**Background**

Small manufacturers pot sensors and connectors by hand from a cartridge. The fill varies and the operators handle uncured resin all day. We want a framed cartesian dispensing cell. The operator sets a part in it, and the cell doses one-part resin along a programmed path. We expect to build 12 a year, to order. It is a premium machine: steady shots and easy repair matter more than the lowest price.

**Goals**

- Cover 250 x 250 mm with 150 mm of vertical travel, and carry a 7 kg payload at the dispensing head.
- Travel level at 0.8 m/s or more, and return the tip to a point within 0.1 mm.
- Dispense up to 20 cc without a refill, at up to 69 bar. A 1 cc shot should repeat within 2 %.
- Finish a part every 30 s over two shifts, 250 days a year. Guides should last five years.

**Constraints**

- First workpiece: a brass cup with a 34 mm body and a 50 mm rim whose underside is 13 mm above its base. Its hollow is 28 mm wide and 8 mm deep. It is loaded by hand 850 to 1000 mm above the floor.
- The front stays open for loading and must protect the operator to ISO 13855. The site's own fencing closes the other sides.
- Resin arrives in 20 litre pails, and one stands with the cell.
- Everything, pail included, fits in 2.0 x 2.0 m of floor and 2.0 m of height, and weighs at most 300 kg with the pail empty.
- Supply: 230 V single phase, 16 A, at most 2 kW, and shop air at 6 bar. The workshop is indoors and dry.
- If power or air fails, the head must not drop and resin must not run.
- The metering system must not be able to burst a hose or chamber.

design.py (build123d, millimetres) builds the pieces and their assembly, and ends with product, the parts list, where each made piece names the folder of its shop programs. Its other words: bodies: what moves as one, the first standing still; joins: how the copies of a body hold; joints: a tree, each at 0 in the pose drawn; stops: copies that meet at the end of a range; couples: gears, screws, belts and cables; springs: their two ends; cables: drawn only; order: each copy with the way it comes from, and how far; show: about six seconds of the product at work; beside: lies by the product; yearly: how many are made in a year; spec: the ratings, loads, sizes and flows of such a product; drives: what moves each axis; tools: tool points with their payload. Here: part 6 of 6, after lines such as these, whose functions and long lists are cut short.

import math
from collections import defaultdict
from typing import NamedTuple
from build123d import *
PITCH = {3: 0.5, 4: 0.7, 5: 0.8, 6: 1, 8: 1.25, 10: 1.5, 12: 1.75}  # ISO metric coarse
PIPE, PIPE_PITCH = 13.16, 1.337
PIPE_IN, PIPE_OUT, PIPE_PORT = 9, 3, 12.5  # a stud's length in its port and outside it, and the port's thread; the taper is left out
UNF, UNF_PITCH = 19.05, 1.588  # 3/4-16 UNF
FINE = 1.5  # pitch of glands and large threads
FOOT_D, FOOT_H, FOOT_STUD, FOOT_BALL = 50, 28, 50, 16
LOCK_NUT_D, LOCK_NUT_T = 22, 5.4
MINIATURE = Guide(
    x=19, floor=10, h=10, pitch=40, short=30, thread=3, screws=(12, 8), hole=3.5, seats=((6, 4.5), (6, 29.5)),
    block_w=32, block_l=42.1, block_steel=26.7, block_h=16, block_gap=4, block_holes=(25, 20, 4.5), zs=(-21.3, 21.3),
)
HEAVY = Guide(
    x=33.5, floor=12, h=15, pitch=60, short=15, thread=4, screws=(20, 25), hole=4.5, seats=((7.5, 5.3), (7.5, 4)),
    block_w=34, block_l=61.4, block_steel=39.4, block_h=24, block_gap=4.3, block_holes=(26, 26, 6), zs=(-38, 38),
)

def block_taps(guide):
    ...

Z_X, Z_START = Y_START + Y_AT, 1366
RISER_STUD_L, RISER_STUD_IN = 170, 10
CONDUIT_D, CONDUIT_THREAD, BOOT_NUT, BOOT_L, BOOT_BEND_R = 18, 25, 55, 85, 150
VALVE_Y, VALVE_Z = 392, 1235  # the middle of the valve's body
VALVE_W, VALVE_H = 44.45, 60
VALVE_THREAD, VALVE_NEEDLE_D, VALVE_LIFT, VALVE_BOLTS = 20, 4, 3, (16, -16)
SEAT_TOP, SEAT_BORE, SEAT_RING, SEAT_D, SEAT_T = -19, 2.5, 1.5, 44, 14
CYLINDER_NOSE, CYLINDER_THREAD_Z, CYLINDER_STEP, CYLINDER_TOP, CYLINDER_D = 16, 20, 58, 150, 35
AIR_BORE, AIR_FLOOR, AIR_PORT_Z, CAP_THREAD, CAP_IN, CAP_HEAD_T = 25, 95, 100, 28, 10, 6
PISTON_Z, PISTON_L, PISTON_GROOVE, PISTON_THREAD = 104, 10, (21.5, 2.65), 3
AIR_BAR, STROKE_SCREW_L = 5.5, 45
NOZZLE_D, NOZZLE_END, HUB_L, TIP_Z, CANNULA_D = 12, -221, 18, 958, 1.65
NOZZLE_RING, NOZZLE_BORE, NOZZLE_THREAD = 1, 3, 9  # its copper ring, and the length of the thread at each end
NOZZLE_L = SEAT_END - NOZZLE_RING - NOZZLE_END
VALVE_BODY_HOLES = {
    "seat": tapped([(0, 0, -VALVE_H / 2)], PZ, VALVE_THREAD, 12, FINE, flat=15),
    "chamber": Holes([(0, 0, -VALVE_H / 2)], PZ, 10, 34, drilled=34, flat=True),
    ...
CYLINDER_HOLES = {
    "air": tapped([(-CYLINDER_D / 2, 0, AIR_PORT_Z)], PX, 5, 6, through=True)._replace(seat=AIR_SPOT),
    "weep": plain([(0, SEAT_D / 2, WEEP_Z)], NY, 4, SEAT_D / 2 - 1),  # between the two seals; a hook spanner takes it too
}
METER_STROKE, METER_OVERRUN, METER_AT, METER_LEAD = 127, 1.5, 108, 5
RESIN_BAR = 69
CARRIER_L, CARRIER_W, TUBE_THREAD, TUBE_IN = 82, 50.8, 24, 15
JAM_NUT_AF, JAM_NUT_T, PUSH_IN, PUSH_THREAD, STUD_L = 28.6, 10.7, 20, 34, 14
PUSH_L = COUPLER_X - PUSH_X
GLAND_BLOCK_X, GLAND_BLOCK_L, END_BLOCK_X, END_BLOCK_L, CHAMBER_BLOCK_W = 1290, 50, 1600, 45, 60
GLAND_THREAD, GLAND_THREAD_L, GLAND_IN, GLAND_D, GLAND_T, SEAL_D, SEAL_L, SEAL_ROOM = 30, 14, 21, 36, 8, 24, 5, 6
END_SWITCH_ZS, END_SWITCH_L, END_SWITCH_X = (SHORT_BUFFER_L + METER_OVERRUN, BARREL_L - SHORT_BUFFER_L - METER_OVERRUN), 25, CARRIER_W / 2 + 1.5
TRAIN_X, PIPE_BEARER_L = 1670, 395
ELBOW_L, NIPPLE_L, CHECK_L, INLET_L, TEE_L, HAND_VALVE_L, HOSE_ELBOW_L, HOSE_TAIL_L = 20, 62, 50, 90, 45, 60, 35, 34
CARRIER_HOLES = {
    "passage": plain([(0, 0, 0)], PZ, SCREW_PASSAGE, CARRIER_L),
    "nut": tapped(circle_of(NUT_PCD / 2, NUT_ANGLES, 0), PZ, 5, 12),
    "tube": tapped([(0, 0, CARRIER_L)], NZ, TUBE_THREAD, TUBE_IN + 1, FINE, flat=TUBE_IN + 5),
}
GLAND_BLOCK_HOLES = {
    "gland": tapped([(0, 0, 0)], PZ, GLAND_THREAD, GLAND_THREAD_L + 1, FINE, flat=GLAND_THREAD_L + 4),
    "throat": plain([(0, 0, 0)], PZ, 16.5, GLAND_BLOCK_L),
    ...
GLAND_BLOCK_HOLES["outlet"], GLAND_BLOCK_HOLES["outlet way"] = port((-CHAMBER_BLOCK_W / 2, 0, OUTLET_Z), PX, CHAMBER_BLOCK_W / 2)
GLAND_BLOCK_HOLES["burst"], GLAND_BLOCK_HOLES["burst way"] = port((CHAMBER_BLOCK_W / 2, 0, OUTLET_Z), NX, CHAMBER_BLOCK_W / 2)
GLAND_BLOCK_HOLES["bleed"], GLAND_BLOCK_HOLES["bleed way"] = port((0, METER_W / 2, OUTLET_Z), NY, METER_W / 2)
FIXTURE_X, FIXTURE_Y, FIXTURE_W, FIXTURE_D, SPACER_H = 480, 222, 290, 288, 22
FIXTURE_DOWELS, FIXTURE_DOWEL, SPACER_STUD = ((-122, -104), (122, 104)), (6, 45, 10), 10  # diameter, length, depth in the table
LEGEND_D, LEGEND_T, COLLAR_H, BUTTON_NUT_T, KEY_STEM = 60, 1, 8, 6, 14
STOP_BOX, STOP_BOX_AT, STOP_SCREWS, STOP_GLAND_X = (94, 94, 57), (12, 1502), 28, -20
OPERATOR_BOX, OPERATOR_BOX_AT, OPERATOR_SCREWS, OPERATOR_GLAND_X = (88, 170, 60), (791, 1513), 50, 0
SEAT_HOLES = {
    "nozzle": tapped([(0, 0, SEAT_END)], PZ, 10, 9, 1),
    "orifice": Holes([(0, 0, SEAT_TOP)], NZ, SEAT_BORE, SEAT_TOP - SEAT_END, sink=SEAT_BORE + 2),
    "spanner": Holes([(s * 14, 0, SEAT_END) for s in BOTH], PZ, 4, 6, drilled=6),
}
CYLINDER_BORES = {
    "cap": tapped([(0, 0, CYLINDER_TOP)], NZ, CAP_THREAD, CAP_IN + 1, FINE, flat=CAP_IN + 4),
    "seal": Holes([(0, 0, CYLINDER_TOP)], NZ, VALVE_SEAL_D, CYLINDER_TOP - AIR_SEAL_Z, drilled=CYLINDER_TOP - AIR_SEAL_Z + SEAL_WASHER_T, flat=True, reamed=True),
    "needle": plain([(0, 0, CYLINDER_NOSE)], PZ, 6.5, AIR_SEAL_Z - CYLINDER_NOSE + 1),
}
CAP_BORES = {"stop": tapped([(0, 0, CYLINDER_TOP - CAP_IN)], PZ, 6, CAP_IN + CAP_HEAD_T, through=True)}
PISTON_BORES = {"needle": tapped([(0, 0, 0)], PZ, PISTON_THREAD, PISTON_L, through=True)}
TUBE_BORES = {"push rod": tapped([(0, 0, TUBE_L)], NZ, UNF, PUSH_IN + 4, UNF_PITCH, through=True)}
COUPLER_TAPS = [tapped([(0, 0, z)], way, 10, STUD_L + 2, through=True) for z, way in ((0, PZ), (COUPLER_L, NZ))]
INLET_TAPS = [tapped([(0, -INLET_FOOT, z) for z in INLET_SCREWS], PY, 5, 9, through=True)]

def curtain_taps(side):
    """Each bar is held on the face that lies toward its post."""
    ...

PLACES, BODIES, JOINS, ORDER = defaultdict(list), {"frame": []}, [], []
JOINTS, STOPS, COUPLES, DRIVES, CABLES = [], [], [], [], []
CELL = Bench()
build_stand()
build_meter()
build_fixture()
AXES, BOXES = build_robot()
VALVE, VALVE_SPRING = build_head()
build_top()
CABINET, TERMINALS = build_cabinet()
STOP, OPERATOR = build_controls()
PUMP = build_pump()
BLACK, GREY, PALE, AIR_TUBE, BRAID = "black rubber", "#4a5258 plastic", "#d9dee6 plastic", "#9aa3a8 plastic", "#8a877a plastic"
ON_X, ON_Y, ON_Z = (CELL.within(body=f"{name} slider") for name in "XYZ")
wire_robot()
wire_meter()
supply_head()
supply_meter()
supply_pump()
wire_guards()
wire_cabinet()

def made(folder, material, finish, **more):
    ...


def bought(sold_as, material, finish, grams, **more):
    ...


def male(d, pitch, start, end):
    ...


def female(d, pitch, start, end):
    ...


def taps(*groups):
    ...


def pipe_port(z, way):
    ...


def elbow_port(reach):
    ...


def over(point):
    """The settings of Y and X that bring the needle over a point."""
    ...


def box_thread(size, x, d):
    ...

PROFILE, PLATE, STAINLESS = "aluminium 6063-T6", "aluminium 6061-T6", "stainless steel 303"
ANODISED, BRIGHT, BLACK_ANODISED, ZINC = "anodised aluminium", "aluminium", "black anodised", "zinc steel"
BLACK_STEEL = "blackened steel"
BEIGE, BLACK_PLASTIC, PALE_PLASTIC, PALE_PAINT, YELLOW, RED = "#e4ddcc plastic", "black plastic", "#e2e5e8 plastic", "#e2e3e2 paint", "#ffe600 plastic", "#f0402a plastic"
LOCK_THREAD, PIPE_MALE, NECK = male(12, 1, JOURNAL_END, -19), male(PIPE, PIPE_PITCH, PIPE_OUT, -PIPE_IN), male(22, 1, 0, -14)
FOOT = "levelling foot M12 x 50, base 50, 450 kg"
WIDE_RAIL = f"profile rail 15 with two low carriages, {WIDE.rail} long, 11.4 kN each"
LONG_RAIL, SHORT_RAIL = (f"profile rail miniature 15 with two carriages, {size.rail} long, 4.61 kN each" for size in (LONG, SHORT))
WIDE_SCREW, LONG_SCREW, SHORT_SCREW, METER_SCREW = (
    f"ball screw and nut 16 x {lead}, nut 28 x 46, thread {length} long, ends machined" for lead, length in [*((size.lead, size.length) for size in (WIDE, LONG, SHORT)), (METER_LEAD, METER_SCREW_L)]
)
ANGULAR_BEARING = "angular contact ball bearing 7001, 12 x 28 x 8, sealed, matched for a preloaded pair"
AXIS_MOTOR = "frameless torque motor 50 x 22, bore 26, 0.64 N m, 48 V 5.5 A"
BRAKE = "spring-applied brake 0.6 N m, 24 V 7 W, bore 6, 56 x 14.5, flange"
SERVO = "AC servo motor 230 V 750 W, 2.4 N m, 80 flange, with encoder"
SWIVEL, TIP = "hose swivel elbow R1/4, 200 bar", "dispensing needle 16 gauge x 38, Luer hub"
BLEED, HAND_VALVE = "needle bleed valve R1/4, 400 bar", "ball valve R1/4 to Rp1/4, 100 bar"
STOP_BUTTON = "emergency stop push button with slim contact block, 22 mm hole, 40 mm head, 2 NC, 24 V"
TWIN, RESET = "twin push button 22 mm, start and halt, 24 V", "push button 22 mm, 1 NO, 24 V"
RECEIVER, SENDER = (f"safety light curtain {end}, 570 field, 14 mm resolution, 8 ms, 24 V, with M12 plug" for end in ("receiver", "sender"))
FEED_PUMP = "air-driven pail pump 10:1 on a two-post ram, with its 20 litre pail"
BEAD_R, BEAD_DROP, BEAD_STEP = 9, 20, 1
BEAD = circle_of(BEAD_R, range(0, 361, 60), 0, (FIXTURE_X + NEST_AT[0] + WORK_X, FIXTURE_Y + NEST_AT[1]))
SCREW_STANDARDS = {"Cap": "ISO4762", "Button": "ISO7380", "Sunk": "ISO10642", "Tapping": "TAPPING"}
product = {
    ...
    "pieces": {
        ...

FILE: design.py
        "Foot stud": bought(FOOT, "zinc steel", ZINC, 71.7, threads=[male(12, 1.75, 0, FOOT_STUD)]),
        "Foot nut": {"bought": "ISO4032 M12"},
        "Hammer nut M6": bought("hammer nut for profile 45, slot 10, M6, steel", "mild steel", ZINC, 8, threads=[female(6, 1, 2.5, -6)]),
        "Hammer nut M8": bought("hammer nut for profile 45, slot 10, M8, steel", "mild steel", ZINC, 6.6, threads=[female(8, 1.25, 2.5, -6)]),
        "Wide base": made("wide_base", PROFILE, ANODISED),
        "Long base": made("long_base", PROFILE, ANODISED),
        "Short base": made("short_base", PROFILE, ANODISED),
        "Wide cover": made("wide_cover", PROFILE, ANODISED),
        "Long cover": made("long_cover", PROFILE, ANODISED),
        "Short cover": made("short_cover", PROFILE, ANODISED),
        "Wide carriage": made("wide_carriage", PLATE, ANODISED),
        "Carriage": made("carriage", PLATE, ANODISED),
        "Striker plate": made("striker_plate", PLATE, BRIGHT),
        "Wide bearing block": made("wide_bearing_block", PLATE, ANODISED),
        "Bearing block": made("bearing_block", PLATE, ANODISED),
        "Wide tail plate": made("wide_tail_plate", PLATE, ANODISED),
        "Tail plate": made("tail_plate", PLATE, ANODISED),
        "Brake plate": made("brake_plate", PLATE, ANODISED),
        "Bearing retainer": made("bearing_retainer", "free-cutting steel 11SMnPb30", BLACK_STEEL),
        "Motor housing": made("motor_housing", PLATE, ANODISED),
        "Rotor hub": made("rotor_hub", "free-cutting steel 11SMnPb30", "blackened steel"),
        "Magnet cup": made("magnet_cup", "brass C360", "brass"),
        "Bearing spacer": made("bearing_spacer", STAINLESS, "stainless steel"),
        "Buffer spacer": made("buffer_spacer", PLATE, BRIGHT),
        "Wide motor cover": made("wide_motor_cover", "ABS", BEIGE),
        "Motor cover": made("motor_cover", "ABS", BEIGE),
        "Brake cover": made("brake_cover", "ABS", BEIGE),
        "Encoder board": made("encoder_board", "FR4", "green"),
        "Wide rail": bought(WIDE_RAIL, "bearing steel", "ground steel", 725),

        "Wide rail block": bought(WIDE_RAIL, "bearing steel", "ground steel", 160, threads=taps(block_taps(HEAVY))),
        "Wide ball screw": bought(WIDE_SCREW, "bearing steel", "bright steel", 850, threads=[LOCK_THREAD]),
        "Wide ball nut": bought(WIDE_SCREW, "bearing steel", "grey steel", 205),
        "Long rail": bought(LONG_RAIL, "bearing steel", "ground steel", 456),
        "Long rail block": bought(LONG_RAIL, "bearing steel", "ground steel", 59, threads=taps(block_taps(MINIATURE))),
        "Long ball screw": bought(LONG_SCREW, "bearing steel", "bright steel", 762, threads=[LOCK_THREAD]),
        "Long ball nut": bought(LONG_SCREW, "bearing steel", "grey steel", 205),
        "Short rail": bought(SHORT_RAIL, "bearing steel", "ground steel", 334),
        "Short rail block": bought(SHORT_RAIL, "bearing steel", "ground steel", 59, threads=taps(block_taps(MINIATURE))),
        "Short ball screw": bought(SHORT_SCREW, "bearing steel", "bright steel", 584, threads=[LOCK_THREAD]),
        "Short ball nut": bought(SHORT_SCREW, "bearing steel", "grey steel", 205),
        "Bearing 7001 outer ring": bought(ANGULAR_BEARING, "bearing steel", "ground steel", 14),
        "Bearing 7001 inner ring": bought(ANGULAR_BEARING, "bearing steel", "ground steel", 7),
        "Bearing 6000 outer ring": {"bought": "BEARING 6000"},
        "Bearing 6000 inner ring": {"bought": "BEARING 6000"},
        "Lock nut": bought("self-locking bearing nut M12 x 1, 22 x 5.4", "steel", ZINC, 10, threads=[female(12, 1, 0, LOCK_NUT_T)]),
        "Stator": bought(AXIS_MOTOR, "laminated silicon steel", "steel", 109),
        "Winding": bought(AXIS_MOTOR, "copper, potted", "copper", 27),
        "Rotor": bought(AXIS_MOTOR, "steel ring with neodymium magnets", "nickel", 62),
        "Key": bought("parallel key DIN6885 A 3 x 3 x 16, steel C45", "steel C45", "steel", 1.1),
        "Circlip": bought("shaft circlip DIN 471 10 x 1, groove 9.6 x 1.1", "spring steel", "blackened spring steel", 0.43),
        "Encoder magnet": bought("neodymium disc magnet 6 x 3, two poles, diametrically magnetised", "neodymium", "nickel", 0.64),
        "Dowel": {"bought": "ISO2338 4x12"},
        "Home flag": {"bought": "ISO2338 4x30"},
        "Buffer": bought("ring buffer 44 x 27 x 25, cellular polyurethane, 20 J in 15 mm", "polyurethane foam", "#c9a45a foam", 15),
        "Short buffer": bought("ring buffer 44 x 27 x 15, cellular polyurethane, 12 J in 9 mm", "polyurethane foam", "#c9a45a foam", 9),
        "Home switch": bought("inductive proximity switch 8 x 8 x 25, 24 V, NPN, 2 mm", "zinc and pbt", "nickel", 5),
        "Brake": bought(BRAKE, "mild steel S235", ZINC, 190),
        "Brake disc": bought(BRAKE, "steel hub, disc with linings", "black linings", 16),
        "Grommet": bought("rubber grommet for a 12 mm hole, 12 x 8, 2.5 mm panel", "rubber", BLACK, 1, flexible=True),
        "Riser": made("riser", PLATE, BRIGHT),
        "Riser stud": {"bought": f"ROD M6x{RISER_STUD_L}"},
        "Washer M6": {"bought": "ISO7089 M6"},
        "Arm bracket": made("arm_bracket", PLATE, BRIGHT),
        "Box shelf": made("box_shelf", PLATE, BRIGHT),
        "Box spacer": bought("aluminium spacer 4.3 x 10 x 12", "aluminium", "aluminium", 2),
        "Z plate": made("z_plate", PLATE, BRIGHT),
        "Head plate": made("head_plate", PLATE, BRIGHT),
        "Valve mount": made("valve_mount", PLATE, BRIGHT),
        "Steady": made("steady", PLATE, BRIGHT),
        "Steady clamp": made("steady_clamp", PLATE, BRIGHT),
        "X box": made("x_box", PROFILE, ANODISED),
        "Y box": made("y_box", PROFILE, ANODISED),
        "Z box": made("z_box", PROFILE, ANODISED),
        "Blind cap": made("blind_cap", "ABS", BEIGE),
        "Lead cap": made("lead_cap", "ABS", BEIGE),
        "Trunk cap": made("trunk_cap", "ABS", BEIGE),
        "Conduit fitting": bought("conduit fitting M25 with bend protector, for 18 mm conduit", "pa6", BLACK_PLASTIC, 75, threads=[male(CONDUIT_THREAD, FINE, 0, -8)]),
        "Bent conduit fitting": bought("conduit fitting M25 with curved bend protector, for 18 mm conduit", "pa6", BLACK_PLASTIC, 75, threads=[male(CONDUIT_THREAD, FINE, 0, -8)]),
        "Trunk gland": bought("cable gland M25 for 16 mm cable", "pa6", BLACK_PLASTIC, 22, threads=[male(25, FINE, 0, -9)]),
        "Gland nut M25": bought("gland lock nut M25 x 1.5", "pa6", BLACK_PLASTIC, 2, threads=[female(25, FINE, 0, 5)]),
        "Blanking plug": bought("blanking plug M25 x 1.5", "pa6", "white plastic", 8, threads=[male(CONDUIT_THREAD, FINE, 0, -8)]),
        "Lead coupler": bought("keyed hybrid plug and socket, 4 power poles of 23 A and 14 signal poles in a shield", "pa6", "white plastic", 14),
        "Valve body": made("valve_body", STAINLESS, BLACK_STEEL, threads=taps(*VALVE_BODY_HOLES.values())),
        "Valve seat": made("valve_seat", STAINLESS, BLACK_STEEL, threads=[male(VALVE_THREAD, FINE, SEAT_TOP, -VALVE_H / 2 + 3.5), *taps(SEAT_HOLES["nozzle"])]),
        "Valve cylinder": made("valve_cylinder", PLATE, BLACK_ANODISED, threads=[male(VALVE_THREAD, FINE, CYLINDER_THREAD_Z, VALVE_H / 2 - 3), *taps(CYLINDER_BORES["cap"], CYLINDER_HOLES["air"])]),
        "Valve cap": made("valve_cap", PLATE, BLACK_ANODISED, threads=[male(CAP_THREAD, FINE, CYLINDER_TOP - CAP_IN, CYLINDER_TOP - 3), *taps(CAP_BORES["stop"])]),
        "Valve piston": made("valve_piston", "brass C360", "brass", threads=taps(PISTON_BORES["needle"])),
        "Valve needle": made("valve_needle", "stainless steel 420", "ground steel", threads=[male(PISTON_THREAD, PITCH[PISTON_THREAD], PISTON_Z + PISTON_L, PISTON_Z + 1)]),
        "Valve spring": made("valve_spring", "spring steel", "steel"),
        "Needle seal": bought("hydraulic rod seal 4 x 10 x 4, polyurethane u-cup, 400 bar", "polyurethane rubber", "#2a6fb0 rubber", 0.25),
        "Needle guide": bought("sintered bronze bush 4 x 10 x 5, oiled", "sintered bronze", "bronze", 2.2),
        "Seal retainer": bought("self-locking push-in ring for a 10 mm bore", "spring steel", "blackened spring steel", 0.13),
        "Seal washer": {"bought": "ISO7089 M4"},
        "Set screw": {"bought": "ISO4026 M5x6"},
        "Seat ring": bought("flat sealing ring DIN 7603 A 20 x 26 x 1.5, copper", "copper", "copper", 2.8),
        "Piston ring": {"bought": "ORING 21.5x2"},
        "Stroke screw": bought("knurled thumb screw M6 x 45, head 20", "stainless steel", "stainless steel", 27, threads=[male(6, 1, 0, -STROKE_SCREW_L)]),
        "Stroke nut": {"bought": "ISO4035 M6"},
        "Air elbow": bought("push-in elbow M5 for 6 mm tube", "brass and pbt", "#f0602a plastic", 7, threads=[male(5, 0.8, 0, -4)]),
        "Inlet swivel": bought(SWIVEL, "aluminium", BLACK_ANODISED, 120, threads=[PIPE_MALE]),
        "Swivel cap": bought(SWIVEL, "aluminium", "grey paint", 18),
        "Pressure sensor": bought("pressure sensor 160 bar, R1/4, 24 V, 4-20 mA", "stainless steel", "black paint", 150, threads=[PIPE_MALE]),
        "Nozzle": bought("nozzle extension 175 long, M10 x 1 to Luer taper and M12 x 1, 200 bar", "stainless steel", "#e8e8e4 steel", 150, threads=[male(10, 1, 0, NOZZLE_THREAD), male(NOZZLE_D, 1, -NOZZLE_L, NOZZLE_THREAD - NOZZLE_L)]),
        "Nozzle ring": bought("flat sealing ring DIN 7603 A 10 x 13.5 x 1, copper", "copper", "copper", 0.55),
        "Tip nut": bought("tip retaining nut M12 x 1 for Luer hubs, 200 bar", "stainless steel", "stainless steel", 12, threads=[female(NOZZLE_D, 1, NOZZLE_THREAD - 1, -2)]),
        "Needle hub": bought(TIP, "PP", "#2a7fd0 plastic", 0.4),
        "Cannula": bought(TIP, "stainless steel", "stainless steel", 0.4),
        "Solenoid valve": bought("3/2 solenoid air valve 24 V 2 W, 6 mm push-in ports", "aluminium", BLACK_PLASTIC, 85),
        "Barrel": made("barrel", PROFILE, ANODISED),
        "Coupling housing": made("coupling_housing", PLATE, ANODISED),
        "Thrust plate": made("thrust_plate", PLATE, ANODISED),
        "Meter nose": made("meter_nose", PLATE, ANODISED),
        "Nut carrier": made("nut_carrier", PLATE, BRIGHT, threads=taps(*CARRIER_HOLES.values())),
        "Guide shoe": made("guide_shoe", "acetal (POM)", "white plastic"),
        "Thrust tube": made("thrust_tube", "stainless steel 304", "stainless steel", threads=[male(TUBE_THREAD, FINE, 0, TUBE_IN - 3), *taps(TUBE_BORES["push rod"])]),
        "Push rod": made("push_rod", STAINLESS, "stainless steel", threads=[male(UNF, UNF_PITCH, 0, PUSH_THREAD), male(10, PITCH[10], PUSH_L + STUD_L, PUSH_L + 3)]),
        "Metering rod": made("metering_rod", "stainless steel 420", "ground steel", threads=[male(10, PITCH[10], -STUD_L, -3)]),
        "Gland block": made("gland_block", PLATE, BLACK_ANODISED, threads=taps(*GLAND_BLOCK_HOLES.values())),
        "End block": made("end_block", PLATE, BLACK_ANODISED),
        "Chamber": made("chamber", "stainless steel 304", "stainless steel"),
        "Packing gland": made("packing_gland", "phosphor bronze", "bronze", threads=[male(GLAND_THREAD, FINE, GLAND_THREAD_L, 3)]),
        "Meter foot": made("meter_foot", PLATE, BLACK_ANODISED),
        "Slot pin": {"bought": "ISO2338 10x16"},
        "Pipe bearer": made("pipe_bearer", PLATE, BRIGHT),
        "Rod guard": made("rod_guard", "aluminium 5052-H32", BRIGHT),
        "Guard end": made("guard_end", "aluminium 5052-H32", BRIGHT),
        "Meter ball screw": bought(METER_SCREW, "bearing steel", "bright steel", 356, threads=[LOCK_THREAD]),
        "Meter ball nut": bought(METER_SCREW, "bearing steel", "grey steel", 205),
        "Meter servo": bought(SERVO, "aluminium, iron and copper", "#b9bcbd paint", 2400),
        "Servo shaft": bought(SERVO, "steel", "ground steel", 210),
        "Coupling": bought("slip coupling 45 x 60 without backlash, clamp hubs 19 and 10, set to 2 N m", "steel and aluminium", "aluminium", 300),
        "End switch": bought("inductive proximity switch M5 x 25, 24 V, 2 mm on all metals", "stainless steel", "stainless steel", 4, threads=[male(5, 0.5, 0, END_SWITCH_L)]),
        "Switch nut": bought("lock nut M5 x 0.5 for a proximity switch", "brass", "nickel", 0.7, threads=[female(5, 0.5, 0, 2.5)]),
        "Grease plug": {"bought": "ISO4026 M6x8"},
        "Nose bush": bought("sintered bronze bush 25 x 32 x 25, oiled", "sintered bronze", "bronze", 48),
        "Jam nut": bought("hexagon jam nut 3/4-16 UNF", "steel", ZINC, 33, threads=[female(UNF, UNF_PITCH, 0, JAM_NUT_T)]),
        "Rod coupler": bought("self-aligning rod coupler M10, 10 kN", "steel", ZINC, 120, threads=taps(*COUPLER_TAPS)),
        "Packing": bought("hydraulic rod seal 16 x 24 x 5, polyurethane u-cup, 400 bar", "polyurethane rubber", "#2a6fb0 rubber", 1.2),
        "Chamber ring": {"bought": "ORING 22.5x1.5"},
        "Tie rod": {"bought": "ROD M6x325"},
        "Nut M6": {"bought": "ISO4032 M6"},
        "Bleed valve": bought(BLEED, "stainless steel", "stainless steel", 110, threads=[PIPE_MALE]),
        "Bleed handle": bought(BLEED, "pa6", "#e8702a plastic", 5),
        "Burst plug": bought("burst disc plug R1/4 with hose spigot, bursts at 130 bar", "stainless steel", "stainless steel", 48, threads=[PIPE_MALE]),
        "Relief valve": bought("in-line relief valve R1/4 with hose spigot, set to 80 bar", "stainless steel", "stainless steel", 165, threads=[PIPE_MALE]),
        "Hose tail": bought("swaged hose end R1/4, 200 bar", "stainless steel", "stainless steel", 45, threads=[PIPE_MALE]),
        "Inlet elbow": bought("street elbow R1/4 to Rp1/4, 400 bar", "stainless steel", "stainless steel", 90, threads=[PIPE_MALE, elbow_port(TRAIN_X - END_BLOCK_X - END_BLOCK_L)]),
        "Hose elbow": bought("long street elbow R1/4 to Rp1/4, 400 bar", "stainless steel", "stainless steel", 105, threads=[PIPE_MALE, elbow_port(HOSE_ELBOW_L)]),
        "Pipe nipple": bought("long nipple R1/4 x 80, 400 bar", "stainless steel", "stainless steel", 105, threads=[PIPE_MALE, male(PIPE, PIPE_PITCH, NIPPLE_L - PIPE_OUT, NIPPLE_L + PIPE_IN)]),
        "Check valve": bought("check valve Rp1/4 to R1/4, 200 bar", "brass", "brass", 150, threads=[pipe_port(0, 1), male(PIPE, PIPE_PITCH, CHECK_L - PIPE_OUT, CHECK_L + PIPE_IN)]),
        "Inlet valve": bought("air-operated ball valve Rp1/4, 200 bar, with return spring and pilot solenoid 24 V 2 W", "aluminium and stainless steel", "black paint", 750, threads=[pipe_port(0, 1), pipe_port(INLET_L, -1), *taps(*INLET_TAPS)]),
        "Feed tee": bought("run tee R1/4 to Rp1/4 with a capped test point, 400 bar", "stainless steel", "stainless steel", 180, threads=[PIPE_MALE, pipe_port(TEE_L, -1)]),
        "Hand valve": bought(HAND_VALVE, "brass", "brass", 170, threads=[PIPE_MALE, pipe_port(HAND_VALVE_L, -1)]),
        "Valve lever": bought(HAND_VALVE, "aluminium", "#f0501e paint", 25),
        "Lead socket": bought("bracket with two keyed servo sockets, 250 V 15 A", "pa6", BLACK_PLASTIC, 70),
        "Fixture plate": made("fixture_plate", PLATE, BRIGHT),
        "Cheek": made("cheek", PLATE, BRIGHT),
        "Wiper post": made("wiper_post", PLATE, BRIGHT),
        "Wiper bar": made("wiper_bar", PLATE, BRIGHT),
        "Stop block": made("stop_block", PLATE, BRIGHT),
        "Datum bar": made("datum_bar", PLATE, BRIGHT),
        "Wear strip": made("wear_strip", "acetal (POM)", BLACK_PLASTIC),
        "Nest": made("nest", "PETG", "#0f6fa8 plastic"),
        "Workpiece": bought("the customer's brass cup, to be potted", "brass", "brass", 255, prop=True),
        "Fixture knob": bought("knurled knob 25 with stud M6 x 12", "pa6 and steel", BLACK_PLASTIC, 15, threads=[male(6, 1, 0, -12)]),
        "Fixture spacer": bought("round standoff 14 x 22, M6 male and female", "aluminium", "aluminium", 9, threads=[male(6, 1, 0, -SPACER_STUD), female(6, 1, SPACER_H, SPACER_H - SPACER_STUD - 2)]),
        "Fixture dowel": {"bought": "ISO2338 6x45"},
        "Cabinet": made("cabinet", "steel DC01", PALE_PAINT),
        "Cabinet lid": made("cabinet_lid", "steel DC01", PALE_PAINT),
        "Output board": made("output_board", "FR4", "green"),
        "Curtain holder": made("curtain_holder", "steel DC01", "black paint"),
        "Lower front panel": made("lower_front_panel", PLATE, BLACK_ANODISED),
        "Upper front panel": made("upper_front_panel", PLATE, BLACK_ANODISED),
        "Standoff": {"bought": "STANDOFF M3x8"},
        "Earth stud": {"bought": "STUD M4x10"},
        "Earth nut": {"bought": "ISO4032 M4"},
        "Toothed washer": bought("toothed lock washer DIN 6797 A 4.3", "spring steel", ZINC, 0.14),
        "Earth terminal": bought("crimp ring terminal M4 for the earth wire", "copper", "tin", 1),
        "Mains inlet": bought("panel inlet plug M20, 230 V 16 A, L N PE, with cord grip", "pa6", BLACK_PLASTIC, 40, threads=[male(20, FINE, 0, -9)]),
        "Gland nut M20": bought("gland lock nut M20 x 1.5", "pa6", BLACK_PLASTIC, 2, threads=[female(20, FINE, 0, 5)]),
        "Isolator": bought("mains isolator switch 22 mm, 2 poles, 230 V 20 A", "pa6", BLACK_PLASTIC, 60, threads=[NECK]),
        "Mounting nut": bought("mounting nut M22 x 1 for 22 mm devices", "pa6", BLACK_PLASTIC, 2, threads=[female(22, 1, 0, BUTTON_NUT_T)]),
        "Left entry plate": bought("cable entry plate 124 x 36 with gripping grommets 16, 9, 7, 6, 6", "pa6", PALE_PLASTIC, 45),
        "Right entry plate": bought("cable entry plate 124 x 36 with gripping grommets 16, 6, 5, 5, 5, 5, 4", "pa6", PALE_PLASTIC, 45),
        "Mounting rail": bought("top-hat rail TS 35 x 7.5, 424 long", "steel", ZINC, 150),
        "Breaker": bought("circuit breaker 2 poles, 230 V C16, for TS 35", "pc and electronics", "white plastic", 220),
        "Mains filter": bought("mains filter 230 V 16 A, for TS 35", "pc and electronics", "aluminium", 300),
        "Drive supply": bought("power supply 230 V to 48 V 20 A, 960 W, 1440 W for 4 s, for TS 35", "pc and electronics", "aluminium", 1900),
        "Control supply": bought("power supply 230 V to 24 V 5 A, 120 W, for TS 35", "pc and electronics", "aluminium", 600),
        "Contactor": bought("contactor 18 A, coil 24 V, for TS 35", "pc and electronics", "grey plastic", 480),
        "Safety relay": bought("configurable safety relay 24 V, two channels, 10 ms, with instant and delayed outputs, for TS 35", "pc and electronics", "yellow plastic", 290),
        "Terminal row": bought("row of spring terminals 24 A with earth terminals and shield clamps, for TS 35", "pc and electronics", "grey plastic", 170),
        "Fuse row": bought("row of five fuse terminals 24 V with fuses 5 x 20 of 0.5, 1, 1, 1.6 and 2 A, for TS 35", "pc and electronics", "grey plastic", 90),
        "Meter drive": bought("servo drive 230 V 750 W, 4.2 A, 13 A peak, with 24 V logic supply, quick stop, STO and dynamic brake, for TS 35", "pc and electronics", "black plastic", 1200),
        "Axis drive": bought("servo drive 48 V, 6 A, 18 A peak, with 24 V logic supply, quick stop, STO, dynamic brake, brake chopper and RS-422 encoder input, for TS 35", "pc and electronics", "black plastic", 350),
        "Motion controller": bought("motion controller 24 V, four axes, with inputs and outputs, for TS 35", "pc and electronics", "grey plastic", 450),
        "Stop box": bought("enclosure base 94 x 94 x 57, IP65", "PC", PALE_PLASTIC, 85, threads=box_thread(STOP_BOX, STOP_GLAND_X, 16)),
        "Stop box lid": bought("enclosure lid 94 x 94, one 22 mm hole", "PC", PALE_PLASTIC, 48),
        "Stop gland": bought("cable gland M16 for 6 mm cable", "pa6", BLACK_PLASTIC, 7, threads=[male(16, FINE, 0, -9)]),
        "Stop legend": bought("yellow backing disc 60 for a stop button", "PC", YELLOW, 3),
        "Stop button": bought(STOP_BUTTON, "pa6", YELLOW, 40, threads=[NECK]),
        "Mushroom": bought(STOP_BUTTON, "pa6", RED, 15),
        "Operator box": bought("enclosure base 88 x 170 x 60, IP65", "PC", PALE_PLASTIC, 140, threads=box_thread(OPERATOR_BOX, OPERATOR_GLAND_X, 25)),
        "Operator box lid": bought("enclosure lid 88 x 170, two 22 mm holes and a rocker cut-out", "PC", PALE_PLASTIC, 72),
        "Operator gland": bought("conduit gland M25 for 16 mm conduit", "pa6", PALE_PLASTIC, 18, threads=[male(25, FINE, 0, -9)]),
        "Twin button": bought(TWIN, "pa6", "grey plastic", 45, threads=[NECK]),
        "Start key": bought(TWIN, "pa6", "#12847e plastic", 2),
        "Halt key": bought(TWIN, "pa6", RED, 2),
        "Reset button": bought(RESET, "pa6", BLACK_PLASTIC, 35, threads=[NECK]),
        "Reset key": bought(RESET, "pa6", "#12748e plastic", 4),
        "Rocker switch": bought("snap-in rocker switch 13 x 28, 24 V 6 A", "pa6", BLACK_PLASTIC, 8),
        "Receiver bar": bought(RECEIVER, "aluminium", "#ffd200 paint", 420, threads=taps(*curtain_taps(0))),
        "Receiver window": bought(RECEIVER, "acrylic", BLACK_PLASTIC, 60),
        "Receiver plug": bought(RECEIVER, "TPU", "#f08a1e plastic", 12),
        "Sender bar": bought(SENDER, "aluminium", "#ffd200 paint", 420, threads=taps(*curtain_taps(1))),
        "Sender window": bought(SENDER, "acrylic", BLACK_PLASTIC, 60),
        "Sender plug": bought(SENDER, "TPU", BLACK_PLASTIC, 12),
        "Trunk clip": bought("P-clip for 16 mm cable, M6", "pa6", PALE_PLASTIC, 2),
        "Conduit clip": bought("stand-off P-clip for 16 mm conduit, M6", "pa6", PALE_PLASTIC, 2),
        "Cable tie": bought("cable tie 100 x 3.6, cut short", "pa6", "white plastic", 0.3, flexible=True),
        "Air unit": bought("air filter regulator with gauge, 0 to 8 bar, with dump valve 24 V 2 W, plug, outlets and bracket", "aluminium", "grey paint", 440),
        "Pump ram": bought(FEED_PUMP, "steel", "#8f9496 paint", 33000),  # base 16 kg, two posts of 3 mm tube 10, their hollow rods and pistons 7
        "Pump yoke": bought(FEED_PUMP, "cast aluminium and steel", "#a9adb0 paint", 14000),  # yoke 5 kg, tie rods 2, lower 4.5, follower plate 2.5
        "Pump motor": bought(FEED_PUMP, "aluminium", "black paint", 3200),
        "Pump top": bought(FEED_PUMP, "aluminium", "aluminium", 800),
        "Pump regulator": bought(FEED_PUMP, "aluminium", BLACK_PLASTIC, 700),
        "Pail": bought(FEED_PUMP, "HDPE", "white plastic", 900),
        **{name: {"bought": f"{SCREW_STANDARDS[name.split()[0]]} {name.split()[-1]}"} for name in PLACES if name.split()[0] in SCREW_STANDARDS},
    },
    "bodies": BODIES,
    "joins": JOINS,  # the threads of needle, rods and whatever rides on an axis also get threadlocker
    "joints": JOINTS,
    "stops": STOPS,
    "couples": COUPLES,
    "drives": DRIVES,
    "springs": [VALVE_SPRING],
    "tools": [{"on": "Head plate-1", "at": [Z_X, VALVE_Y, TIP_Z], "payload_kg": 7}],
    # Mains, 230 V 16 A: inlet, isolator, breaker, filter; then the control supply, and two contactors in series.
    # Behind the contactors: the meter's drive (4.2 A, 13 A peak; meter power and meter signal leads) and the drive supply.
    # 48 V 20 A, 30 A for 4 s, drive supply: three axis drives (6 A, 18 A peak). The motors take 16.5 A together at their rating; the
    #   controller shares the peak, so that a move asks 30 A at most.
    # Each axis' phases, its encoder (5 V from its drive; A, B, index and angle as RS-422 pairs in a shield of their own), home switch and
    #   brake run in the trunk to the X box, in the two conduits to the Y and Z boxes, and from each box's coupler in the motor's hybrid lead.
    # 24 V 5 A, control supply, through five fuses: 2 A the logic of the four drives; 1 A the controller and its buttons (operator conduit);
    #   1 A the safety relay, curtain (sender and receiver leads), contactors and dump valve (dump lead); 0.5 A the home and end switches and
    #   the pressure sensor (pressure lead); 1.6 A the output board, whose three switches drive Z's brake (0.3 A, trunk), the dispense
    #   valve's solenoid (valve lead) and the inlet valve's (inlet lead).
    # The curtain and the stop button (stop lead) trip the safety relay in two channels. It orders a quick stop at peak thrust, and 80 ms
    #   later takes away the torque (STO) and the output board's supply: the windings are shorted, Z's brake closes and both valves shut.
    # Logic and encoders stay on, so no position is lost when a cup is changed. Only the stop button also drops both contactors and the
    #   dump valve, which lets the air out of the feed pump.
    # Earth: from the inlet to the terminal row, and on to the studs of cabinet and lid, to the table, and in its lead to the meter's motor.
    # Resin: the pump fills the chamber through the hand, inlet and check valves as the rod draws back; the rod then pushes it through
    #   the hose and the valve. The controller stops the meter at 75 bar, by the pressure sensor and by the motor's torque. On the chamber
    #   itself the relief valve opens at 80 bar and the burst plug at 130, and both drain into the pail. The meter's coupling slips at 125 bar.
    "cables": CABLES,
    "order": ORDER,
    "show": [
        {"move": over(BEAD[0]) | {"meter": -METER_AT}, "seconds": 1.4},
        {"move": {"Z": BEAD_DROP}, "seconds": 0.5},
        {"move": {"needle": VALVE_LIFT}, "seconds": 0.2},
        *({"move": over(point) | {"meter": k * BEAD_STEP - METER_AT}, "seconds": 0.3} for k, point in enumerate(BEAD[1:], 1)),
        {"move": {"needle": 0, "Z": -60}, "seconds": 0.6},
        {"move": {"Y": -270, "X": 195}, "seconds": 0.8},
        {"move": {"Y": 0, "X": 0, "Z": 0}, "seconds": 1.2},
    ],
    "beside": PUMP,
    "spec": {
        "grams": 215000,
        "volts": 230,
        "watts": 2000,
        "flows": [
            {"of": "resin", "bar": RESIN_BAR, "in": VALVE.point(2 - VALVE_W / 2, 0, 0), "out": VALVE.point(0, 0, NOZZLE_END), "open": {"needle": VALVE_LIFT}, "shut": {"needle": 0}, "bore": 1.2},
        ],
        "loads": [{"in": piece, "bar": RESIN_BAR} for piece in ("Chamber-1", "Nozzle-1")],
    },
}
